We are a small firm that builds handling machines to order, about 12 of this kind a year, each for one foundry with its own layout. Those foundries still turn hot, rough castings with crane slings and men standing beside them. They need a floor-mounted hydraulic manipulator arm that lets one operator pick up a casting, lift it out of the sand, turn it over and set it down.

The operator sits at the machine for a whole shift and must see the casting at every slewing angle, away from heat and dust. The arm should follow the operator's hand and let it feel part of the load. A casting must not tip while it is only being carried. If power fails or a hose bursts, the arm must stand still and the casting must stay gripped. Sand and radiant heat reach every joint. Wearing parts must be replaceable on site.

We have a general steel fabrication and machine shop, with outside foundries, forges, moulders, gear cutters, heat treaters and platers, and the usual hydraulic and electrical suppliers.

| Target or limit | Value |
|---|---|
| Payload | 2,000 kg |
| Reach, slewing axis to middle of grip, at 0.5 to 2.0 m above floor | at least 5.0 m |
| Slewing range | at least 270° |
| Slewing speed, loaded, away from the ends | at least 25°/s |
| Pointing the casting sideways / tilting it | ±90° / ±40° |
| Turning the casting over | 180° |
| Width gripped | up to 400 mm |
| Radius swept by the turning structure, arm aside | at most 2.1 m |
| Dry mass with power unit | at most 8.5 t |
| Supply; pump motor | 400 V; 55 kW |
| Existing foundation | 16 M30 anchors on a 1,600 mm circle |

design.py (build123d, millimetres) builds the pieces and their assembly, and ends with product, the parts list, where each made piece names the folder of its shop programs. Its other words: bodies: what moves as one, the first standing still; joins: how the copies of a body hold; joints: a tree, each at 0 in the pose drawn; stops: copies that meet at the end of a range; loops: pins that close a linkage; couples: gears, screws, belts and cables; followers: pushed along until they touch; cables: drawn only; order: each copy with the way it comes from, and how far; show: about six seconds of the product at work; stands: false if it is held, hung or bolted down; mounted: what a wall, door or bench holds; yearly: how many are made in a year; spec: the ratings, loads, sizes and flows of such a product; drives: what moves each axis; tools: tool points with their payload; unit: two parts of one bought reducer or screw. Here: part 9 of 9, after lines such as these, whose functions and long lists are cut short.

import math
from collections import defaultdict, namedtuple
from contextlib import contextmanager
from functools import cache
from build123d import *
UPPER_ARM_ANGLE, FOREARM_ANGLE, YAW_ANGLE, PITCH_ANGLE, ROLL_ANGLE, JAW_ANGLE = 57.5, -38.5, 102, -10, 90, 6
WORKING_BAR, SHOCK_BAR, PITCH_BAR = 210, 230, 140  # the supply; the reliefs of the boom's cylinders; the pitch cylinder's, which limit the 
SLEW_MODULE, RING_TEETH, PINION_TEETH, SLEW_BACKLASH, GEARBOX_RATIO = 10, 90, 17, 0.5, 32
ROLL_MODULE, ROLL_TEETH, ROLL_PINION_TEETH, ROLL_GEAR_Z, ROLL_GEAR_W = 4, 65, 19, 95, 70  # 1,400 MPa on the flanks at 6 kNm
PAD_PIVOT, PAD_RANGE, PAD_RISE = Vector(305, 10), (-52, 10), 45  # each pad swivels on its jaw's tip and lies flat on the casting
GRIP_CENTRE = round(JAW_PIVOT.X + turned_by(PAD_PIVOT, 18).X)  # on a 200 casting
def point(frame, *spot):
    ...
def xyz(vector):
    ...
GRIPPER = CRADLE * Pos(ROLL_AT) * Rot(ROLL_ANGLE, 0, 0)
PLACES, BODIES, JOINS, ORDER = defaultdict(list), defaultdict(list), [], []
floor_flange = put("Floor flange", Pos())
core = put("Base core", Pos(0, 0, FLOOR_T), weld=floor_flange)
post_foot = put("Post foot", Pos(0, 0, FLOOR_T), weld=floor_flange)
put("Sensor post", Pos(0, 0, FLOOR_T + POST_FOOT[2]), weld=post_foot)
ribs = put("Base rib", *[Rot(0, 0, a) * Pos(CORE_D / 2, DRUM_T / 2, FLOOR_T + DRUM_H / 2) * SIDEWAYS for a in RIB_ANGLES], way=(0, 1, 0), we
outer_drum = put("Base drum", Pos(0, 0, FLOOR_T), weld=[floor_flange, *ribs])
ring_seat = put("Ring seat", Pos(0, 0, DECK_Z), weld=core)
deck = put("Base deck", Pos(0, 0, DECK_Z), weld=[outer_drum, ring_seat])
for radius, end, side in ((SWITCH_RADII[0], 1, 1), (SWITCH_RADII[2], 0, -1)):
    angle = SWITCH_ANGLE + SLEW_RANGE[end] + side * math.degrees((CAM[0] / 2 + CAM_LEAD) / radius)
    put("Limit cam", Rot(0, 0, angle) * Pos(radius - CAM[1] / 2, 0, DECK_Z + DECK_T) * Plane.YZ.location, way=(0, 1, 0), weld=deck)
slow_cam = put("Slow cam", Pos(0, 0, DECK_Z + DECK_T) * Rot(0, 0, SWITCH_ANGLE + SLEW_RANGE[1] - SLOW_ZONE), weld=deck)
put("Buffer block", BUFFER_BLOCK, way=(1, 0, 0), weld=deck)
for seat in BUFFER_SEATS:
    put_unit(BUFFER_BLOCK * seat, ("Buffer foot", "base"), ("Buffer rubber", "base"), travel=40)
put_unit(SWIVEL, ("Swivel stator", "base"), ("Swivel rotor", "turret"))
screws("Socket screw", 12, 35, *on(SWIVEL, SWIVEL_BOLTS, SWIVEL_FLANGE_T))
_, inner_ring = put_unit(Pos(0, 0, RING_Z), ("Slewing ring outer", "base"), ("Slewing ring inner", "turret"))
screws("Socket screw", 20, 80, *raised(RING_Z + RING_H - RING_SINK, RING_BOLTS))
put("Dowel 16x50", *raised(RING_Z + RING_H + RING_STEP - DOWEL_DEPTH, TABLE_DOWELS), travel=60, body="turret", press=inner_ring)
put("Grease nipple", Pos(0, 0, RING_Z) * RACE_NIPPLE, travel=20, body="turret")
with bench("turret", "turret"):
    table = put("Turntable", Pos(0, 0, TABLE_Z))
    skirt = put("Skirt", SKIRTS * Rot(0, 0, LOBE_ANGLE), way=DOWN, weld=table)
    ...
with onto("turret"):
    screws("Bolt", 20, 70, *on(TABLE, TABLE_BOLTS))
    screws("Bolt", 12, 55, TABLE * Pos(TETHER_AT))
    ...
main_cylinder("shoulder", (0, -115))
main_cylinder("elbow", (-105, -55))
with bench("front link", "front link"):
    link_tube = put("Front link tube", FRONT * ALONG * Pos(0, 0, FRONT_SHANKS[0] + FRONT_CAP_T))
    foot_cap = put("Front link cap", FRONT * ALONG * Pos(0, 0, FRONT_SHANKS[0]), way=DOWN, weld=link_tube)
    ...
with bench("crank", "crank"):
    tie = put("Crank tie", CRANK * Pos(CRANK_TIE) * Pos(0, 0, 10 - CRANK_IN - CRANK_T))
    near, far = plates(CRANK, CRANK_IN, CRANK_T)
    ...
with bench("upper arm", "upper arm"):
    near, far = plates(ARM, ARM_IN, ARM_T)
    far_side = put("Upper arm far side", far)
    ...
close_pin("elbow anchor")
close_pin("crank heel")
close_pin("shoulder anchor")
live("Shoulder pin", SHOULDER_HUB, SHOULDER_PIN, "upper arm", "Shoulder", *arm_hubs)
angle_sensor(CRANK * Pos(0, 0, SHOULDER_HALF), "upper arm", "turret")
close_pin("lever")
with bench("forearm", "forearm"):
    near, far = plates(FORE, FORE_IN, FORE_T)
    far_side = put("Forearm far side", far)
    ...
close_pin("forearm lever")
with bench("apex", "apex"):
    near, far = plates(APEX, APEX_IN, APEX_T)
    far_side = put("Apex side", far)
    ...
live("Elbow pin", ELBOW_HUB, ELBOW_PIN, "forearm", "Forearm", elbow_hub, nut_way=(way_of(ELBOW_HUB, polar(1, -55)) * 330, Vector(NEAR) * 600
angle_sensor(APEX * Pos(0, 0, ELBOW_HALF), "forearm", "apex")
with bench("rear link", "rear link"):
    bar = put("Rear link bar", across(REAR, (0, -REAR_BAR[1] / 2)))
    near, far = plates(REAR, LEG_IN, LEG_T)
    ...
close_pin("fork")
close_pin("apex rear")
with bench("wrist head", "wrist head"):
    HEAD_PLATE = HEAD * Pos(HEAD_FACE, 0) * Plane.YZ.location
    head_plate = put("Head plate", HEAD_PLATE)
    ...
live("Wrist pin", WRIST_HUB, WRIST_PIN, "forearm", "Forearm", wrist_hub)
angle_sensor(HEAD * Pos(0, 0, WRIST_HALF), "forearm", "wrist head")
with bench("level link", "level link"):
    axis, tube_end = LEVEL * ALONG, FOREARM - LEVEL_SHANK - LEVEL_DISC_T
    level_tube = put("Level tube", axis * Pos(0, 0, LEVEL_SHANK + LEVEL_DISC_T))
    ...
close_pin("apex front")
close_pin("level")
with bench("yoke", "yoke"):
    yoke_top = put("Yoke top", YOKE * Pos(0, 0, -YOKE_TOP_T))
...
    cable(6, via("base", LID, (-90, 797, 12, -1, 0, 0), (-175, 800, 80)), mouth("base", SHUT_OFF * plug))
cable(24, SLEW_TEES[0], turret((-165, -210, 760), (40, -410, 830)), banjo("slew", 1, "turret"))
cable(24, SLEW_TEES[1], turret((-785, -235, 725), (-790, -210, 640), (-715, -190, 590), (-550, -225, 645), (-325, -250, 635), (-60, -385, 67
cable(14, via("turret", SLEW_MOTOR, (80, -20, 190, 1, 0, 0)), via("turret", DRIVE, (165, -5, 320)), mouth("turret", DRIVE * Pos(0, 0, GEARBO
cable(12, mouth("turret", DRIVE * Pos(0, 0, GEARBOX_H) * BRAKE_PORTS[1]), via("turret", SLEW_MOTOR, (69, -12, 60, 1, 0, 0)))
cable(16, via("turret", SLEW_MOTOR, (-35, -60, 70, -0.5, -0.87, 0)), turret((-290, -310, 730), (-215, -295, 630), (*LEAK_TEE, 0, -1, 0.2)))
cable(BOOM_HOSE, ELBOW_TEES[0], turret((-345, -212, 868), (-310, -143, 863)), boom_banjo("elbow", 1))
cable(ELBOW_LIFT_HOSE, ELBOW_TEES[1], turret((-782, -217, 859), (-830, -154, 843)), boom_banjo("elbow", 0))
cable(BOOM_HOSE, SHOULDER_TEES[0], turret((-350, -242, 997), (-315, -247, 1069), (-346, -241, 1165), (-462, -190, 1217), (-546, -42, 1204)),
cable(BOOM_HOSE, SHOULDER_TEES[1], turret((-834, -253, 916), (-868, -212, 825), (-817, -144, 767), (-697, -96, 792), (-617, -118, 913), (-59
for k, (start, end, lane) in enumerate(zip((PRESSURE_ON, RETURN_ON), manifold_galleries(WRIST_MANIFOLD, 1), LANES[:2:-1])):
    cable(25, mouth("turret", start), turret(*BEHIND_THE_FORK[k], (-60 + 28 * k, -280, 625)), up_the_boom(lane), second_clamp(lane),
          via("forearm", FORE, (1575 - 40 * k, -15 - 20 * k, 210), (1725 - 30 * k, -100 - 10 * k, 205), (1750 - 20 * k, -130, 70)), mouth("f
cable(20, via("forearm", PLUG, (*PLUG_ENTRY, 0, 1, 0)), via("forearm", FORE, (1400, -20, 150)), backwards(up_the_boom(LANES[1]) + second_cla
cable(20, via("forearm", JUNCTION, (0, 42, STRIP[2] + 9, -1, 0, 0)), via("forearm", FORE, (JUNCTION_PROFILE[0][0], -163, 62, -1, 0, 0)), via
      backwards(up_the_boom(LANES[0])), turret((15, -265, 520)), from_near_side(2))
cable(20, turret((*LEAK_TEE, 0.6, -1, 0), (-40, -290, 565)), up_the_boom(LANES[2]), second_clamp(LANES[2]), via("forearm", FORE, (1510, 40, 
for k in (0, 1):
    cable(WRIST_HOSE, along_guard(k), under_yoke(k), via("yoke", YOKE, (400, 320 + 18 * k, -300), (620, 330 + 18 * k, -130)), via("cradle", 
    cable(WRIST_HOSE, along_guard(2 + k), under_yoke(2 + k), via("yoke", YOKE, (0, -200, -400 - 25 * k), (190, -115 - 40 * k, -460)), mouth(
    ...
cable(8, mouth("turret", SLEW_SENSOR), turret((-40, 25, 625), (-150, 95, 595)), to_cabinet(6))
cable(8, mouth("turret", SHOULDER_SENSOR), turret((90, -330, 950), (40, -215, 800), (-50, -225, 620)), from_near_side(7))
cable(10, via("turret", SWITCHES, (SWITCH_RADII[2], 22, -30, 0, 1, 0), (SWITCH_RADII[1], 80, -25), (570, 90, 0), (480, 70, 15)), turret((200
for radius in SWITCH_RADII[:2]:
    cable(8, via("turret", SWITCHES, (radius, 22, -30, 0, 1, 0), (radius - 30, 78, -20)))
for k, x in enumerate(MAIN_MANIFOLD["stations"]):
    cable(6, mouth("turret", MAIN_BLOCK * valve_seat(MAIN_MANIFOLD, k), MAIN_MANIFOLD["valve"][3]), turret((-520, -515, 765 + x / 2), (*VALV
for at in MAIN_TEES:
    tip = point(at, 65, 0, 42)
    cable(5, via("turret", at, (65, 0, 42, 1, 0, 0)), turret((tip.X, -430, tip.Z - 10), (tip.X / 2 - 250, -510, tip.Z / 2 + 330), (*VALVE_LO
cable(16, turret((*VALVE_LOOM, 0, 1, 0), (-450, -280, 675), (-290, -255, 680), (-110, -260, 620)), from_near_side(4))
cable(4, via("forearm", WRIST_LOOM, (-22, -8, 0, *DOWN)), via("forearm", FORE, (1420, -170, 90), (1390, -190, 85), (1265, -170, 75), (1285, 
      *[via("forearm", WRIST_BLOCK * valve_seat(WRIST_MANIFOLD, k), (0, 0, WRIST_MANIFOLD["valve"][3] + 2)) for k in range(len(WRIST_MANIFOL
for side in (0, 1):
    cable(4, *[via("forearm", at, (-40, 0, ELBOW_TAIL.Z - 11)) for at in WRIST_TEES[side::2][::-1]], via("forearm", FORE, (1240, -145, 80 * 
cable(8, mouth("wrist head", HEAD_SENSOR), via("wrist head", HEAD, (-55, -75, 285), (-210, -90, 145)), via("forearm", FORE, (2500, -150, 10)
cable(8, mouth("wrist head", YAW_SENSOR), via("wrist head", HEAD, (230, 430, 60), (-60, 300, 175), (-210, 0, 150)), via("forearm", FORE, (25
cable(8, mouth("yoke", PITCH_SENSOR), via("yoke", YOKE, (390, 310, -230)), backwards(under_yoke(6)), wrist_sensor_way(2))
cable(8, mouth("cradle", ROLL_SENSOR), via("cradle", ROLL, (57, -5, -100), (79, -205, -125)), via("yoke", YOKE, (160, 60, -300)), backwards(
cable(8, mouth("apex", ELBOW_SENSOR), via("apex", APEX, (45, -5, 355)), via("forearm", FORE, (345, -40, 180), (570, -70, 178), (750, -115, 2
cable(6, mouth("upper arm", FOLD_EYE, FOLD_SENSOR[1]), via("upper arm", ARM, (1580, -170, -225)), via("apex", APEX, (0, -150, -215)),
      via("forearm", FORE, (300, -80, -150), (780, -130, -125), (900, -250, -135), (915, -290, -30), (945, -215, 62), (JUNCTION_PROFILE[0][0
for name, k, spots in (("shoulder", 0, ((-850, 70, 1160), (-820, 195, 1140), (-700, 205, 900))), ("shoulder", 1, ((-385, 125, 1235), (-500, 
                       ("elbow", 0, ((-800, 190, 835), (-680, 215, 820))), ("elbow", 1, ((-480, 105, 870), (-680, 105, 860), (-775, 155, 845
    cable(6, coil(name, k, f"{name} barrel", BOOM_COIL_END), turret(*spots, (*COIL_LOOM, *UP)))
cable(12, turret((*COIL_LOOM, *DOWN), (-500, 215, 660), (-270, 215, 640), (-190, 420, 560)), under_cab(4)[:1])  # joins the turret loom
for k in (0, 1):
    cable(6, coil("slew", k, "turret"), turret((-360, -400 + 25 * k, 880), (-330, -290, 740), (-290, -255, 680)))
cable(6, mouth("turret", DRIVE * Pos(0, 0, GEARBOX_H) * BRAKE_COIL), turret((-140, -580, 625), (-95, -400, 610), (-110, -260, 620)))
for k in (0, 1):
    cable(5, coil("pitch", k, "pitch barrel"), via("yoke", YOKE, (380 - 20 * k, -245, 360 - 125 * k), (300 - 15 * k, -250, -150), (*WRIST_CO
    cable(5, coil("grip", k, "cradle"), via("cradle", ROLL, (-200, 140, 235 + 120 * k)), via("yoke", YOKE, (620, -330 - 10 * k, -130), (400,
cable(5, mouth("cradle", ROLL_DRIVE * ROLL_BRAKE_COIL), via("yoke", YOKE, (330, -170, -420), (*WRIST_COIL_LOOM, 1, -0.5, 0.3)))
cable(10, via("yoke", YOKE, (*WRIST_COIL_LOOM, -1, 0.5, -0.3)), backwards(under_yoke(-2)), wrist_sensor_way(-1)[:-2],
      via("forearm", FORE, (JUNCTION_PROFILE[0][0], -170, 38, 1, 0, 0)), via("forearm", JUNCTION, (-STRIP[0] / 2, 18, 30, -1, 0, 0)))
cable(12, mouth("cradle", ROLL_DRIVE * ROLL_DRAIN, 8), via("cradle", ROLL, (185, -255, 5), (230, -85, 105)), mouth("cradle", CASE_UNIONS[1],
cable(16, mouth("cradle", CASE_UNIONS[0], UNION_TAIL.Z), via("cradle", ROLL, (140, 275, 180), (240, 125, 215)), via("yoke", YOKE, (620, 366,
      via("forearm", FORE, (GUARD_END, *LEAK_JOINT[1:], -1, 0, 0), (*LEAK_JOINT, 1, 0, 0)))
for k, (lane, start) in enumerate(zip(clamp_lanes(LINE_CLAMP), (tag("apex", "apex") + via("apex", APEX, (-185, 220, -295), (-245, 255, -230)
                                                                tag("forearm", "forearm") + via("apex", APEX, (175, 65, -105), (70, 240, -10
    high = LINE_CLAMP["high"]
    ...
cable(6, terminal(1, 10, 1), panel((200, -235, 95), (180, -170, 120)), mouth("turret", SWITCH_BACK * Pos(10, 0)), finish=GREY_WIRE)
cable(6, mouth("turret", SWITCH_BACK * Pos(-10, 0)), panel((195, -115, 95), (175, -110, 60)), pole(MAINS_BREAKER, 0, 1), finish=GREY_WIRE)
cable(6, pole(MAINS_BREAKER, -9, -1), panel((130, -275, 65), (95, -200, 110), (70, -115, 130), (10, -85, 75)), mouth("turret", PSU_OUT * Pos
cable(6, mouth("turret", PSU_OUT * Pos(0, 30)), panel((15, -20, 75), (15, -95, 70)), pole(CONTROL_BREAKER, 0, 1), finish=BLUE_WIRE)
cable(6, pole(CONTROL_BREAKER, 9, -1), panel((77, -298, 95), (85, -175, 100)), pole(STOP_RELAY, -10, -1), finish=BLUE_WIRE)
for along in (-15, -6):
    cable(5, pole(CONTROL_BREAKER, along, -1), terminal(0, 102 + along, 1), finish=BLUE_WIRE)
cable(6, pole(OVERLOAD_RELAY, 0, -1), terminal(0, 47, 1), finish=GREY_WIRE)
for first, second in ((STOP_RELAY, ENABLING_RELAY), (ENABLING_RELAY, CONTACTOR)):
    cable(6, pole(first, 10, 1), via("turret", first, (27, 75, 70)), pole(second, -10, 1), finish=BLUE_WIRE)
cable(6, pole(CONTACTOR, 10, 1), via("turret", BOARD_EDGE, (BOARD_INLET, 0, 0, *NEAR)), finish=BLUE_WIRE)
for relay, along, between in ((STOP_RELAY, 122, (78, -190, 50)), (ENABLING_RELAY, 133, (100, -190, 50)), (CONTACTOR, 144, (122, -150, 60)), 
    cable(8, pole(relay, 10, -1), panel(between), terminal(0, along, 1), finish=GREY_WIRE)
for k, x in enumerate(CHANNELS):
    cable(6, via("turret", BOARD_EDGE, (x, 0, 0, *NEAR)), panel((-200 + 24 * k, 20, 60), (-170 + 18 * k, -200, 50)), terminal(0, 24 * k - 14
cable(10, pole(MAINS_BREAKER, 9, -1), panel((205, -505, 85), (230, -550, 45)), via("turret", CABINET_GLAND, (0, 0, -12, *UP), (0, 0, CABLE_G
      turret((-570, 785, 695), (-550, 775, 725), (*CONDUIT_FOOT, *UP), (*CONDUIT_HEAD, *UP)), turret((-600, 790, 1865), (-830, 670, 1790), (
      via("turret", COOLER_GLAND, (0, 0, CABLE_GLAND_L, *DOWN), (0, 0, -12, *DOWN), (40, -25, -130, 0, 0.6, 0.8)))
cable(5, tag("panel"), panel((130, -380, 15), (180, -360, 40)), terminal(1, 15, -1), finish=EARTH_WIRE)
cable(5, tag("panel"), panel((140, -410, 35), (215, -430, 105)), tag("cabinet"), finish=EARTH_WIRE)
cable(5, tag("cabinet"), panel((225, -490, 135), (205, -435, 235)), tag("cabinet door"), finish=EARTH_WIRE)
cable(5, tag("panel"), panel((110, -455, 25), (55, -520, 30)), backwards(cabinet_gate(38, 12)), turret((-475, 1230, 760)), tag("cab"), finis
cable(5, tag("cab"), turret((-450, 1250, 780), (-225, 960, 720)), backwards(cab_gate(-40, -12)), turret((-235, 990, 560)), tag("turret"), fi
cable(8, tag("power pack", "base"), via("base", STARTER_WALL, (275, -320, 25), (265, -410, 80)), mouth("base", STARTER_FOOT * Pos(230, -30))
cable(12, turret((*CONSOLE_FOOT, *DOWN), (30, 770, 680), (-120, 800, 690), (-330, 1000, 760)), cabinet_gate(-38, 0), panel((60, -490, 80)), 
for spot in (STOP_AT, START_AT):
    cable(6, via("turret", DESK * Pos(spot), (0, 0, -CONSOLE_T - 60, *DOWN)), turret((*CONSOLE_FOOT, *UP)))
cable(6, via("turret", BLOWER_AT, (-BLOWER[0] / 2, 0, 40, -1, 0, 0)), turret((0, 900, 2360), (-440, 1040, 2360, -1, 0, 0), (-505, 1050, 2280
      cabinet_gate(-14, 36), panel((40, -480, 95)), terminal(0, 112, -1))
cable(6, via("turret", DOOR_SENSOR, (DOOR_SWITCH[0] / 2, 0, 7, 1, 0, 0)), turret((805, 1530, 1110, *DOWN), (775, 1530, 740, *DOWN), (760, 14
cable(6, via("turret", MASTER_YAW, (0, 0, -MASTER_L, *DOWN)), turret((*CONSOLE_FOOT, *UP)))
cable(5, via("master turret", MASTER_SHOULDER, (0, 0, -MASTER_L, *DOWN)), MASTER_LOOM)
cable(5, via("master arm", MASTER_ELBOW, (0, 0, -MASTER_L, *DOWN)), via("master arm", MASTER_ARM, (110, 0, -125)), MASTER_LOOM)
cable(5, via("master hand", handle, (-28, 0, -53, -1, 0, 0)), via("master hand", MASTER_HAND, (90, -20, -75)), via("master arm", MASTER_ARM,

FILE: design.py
product = {
    "name": "Servo-hydraulic foundry manipulator, 2,000 kg",
    "yearly": 12,
    "pieces": PIECES,
    "bodies": dict(BODIES),
    "joins": JOINS,
    "joints": JOINTS,
    "loops": LOOPS,
    "couples": [
        {"follows": "slew pinion", "drive": "slew", "ratio": RING_TEETH / PINION_TEETH, "between": ["Slew pinion-1", "Slewing ring outer-1"]},
        {"follows": "slew rotor", "drive": "slew pinion", "ratio": GEARBOX_RATIO, "between": ["Slew gearbox input-1", "Slew gearbox output-1"], "unit": True},
        {"follows": "roll pinion", "drive": "roll", "ratio": -ROLL_TEETH / ROLL_PINION_TEETH, "between": ["Roll pinion-1", "Roll gear-1"]},
    ],
    "stops": [
        {"joint": "door", "at": -180, "between": [door_seal, far_wall]},
        {"joint": "door", "at": 0, "between": [door, door_holder]},
        *[{"joint": f"pad {k}", "at": angle, "between": [f"Jaw pad-{k}", f"Jaw-{k}"]} for k in (1, 2) for angle in PAD_RANGE],
    ],
    "followers": [{"joint": "slow switch", "between": ["Limit switch plunger-2", slow_cam], "toward": -1}],
    "drives": DRIVES,
    "tools": [{"on": "Gripper side-1", "at": xyz(point(GRIPPER, GRIP_CENTRE, 0)), "payload_kg": 2000}],
    "cables": CABLES,
    "order": ORDER,
    "show": [
        pose(1.4, slew=0, shoulder=22, elbow=28, yaw=-YAW_ANGLE, pitch=5, roll=0, jaws=42),
        pose(0.9, slew=0, shoulder=0, elbow=10, yaw=-YAW_ANGLE, pitch=-10, roll=90, jaws=42),
        pose(0.5, slew=0, shoulder=0, elbow=10, yaw=-YAW_ANGLE, pitch=-10, roll=90, jaws=16),
        pose(2.0, slew=-60, shoulder=42, elbow=44, yaw=-YAW_ANGLE, pitch=30, roll=-90, jaws=16),
        pose(1.2, slew=-60, shoulder=15, elbow=18, yaw=-140, pitch=5, roll=-90, jaws=42),
    ],
    "stands": False,
    "mounted": [floor_flange, *skids],  # the base is anchored; the power pack only stands beside it
    "spec": {
        "grams": 7650000,
        "volts": 400,
        "watts": 55000,
        "loads": [{"in": name, "bar": bar} for name, bar in (("Shoulder tube-1", SHOCK_BAR), ("Elbow tube-1", SHOCK_BAR), ("Pitch tube-1", WORKING_BAR))],
        "flows": [{"of": "oil", "bar": WORKING_BAR, "in": xyz(point(PRESSURE_IN, 0, 0, -3)), "out": xyz(point(PRESSURE_ON, 0, 0, -3)), "bore": 12}],
    },
}
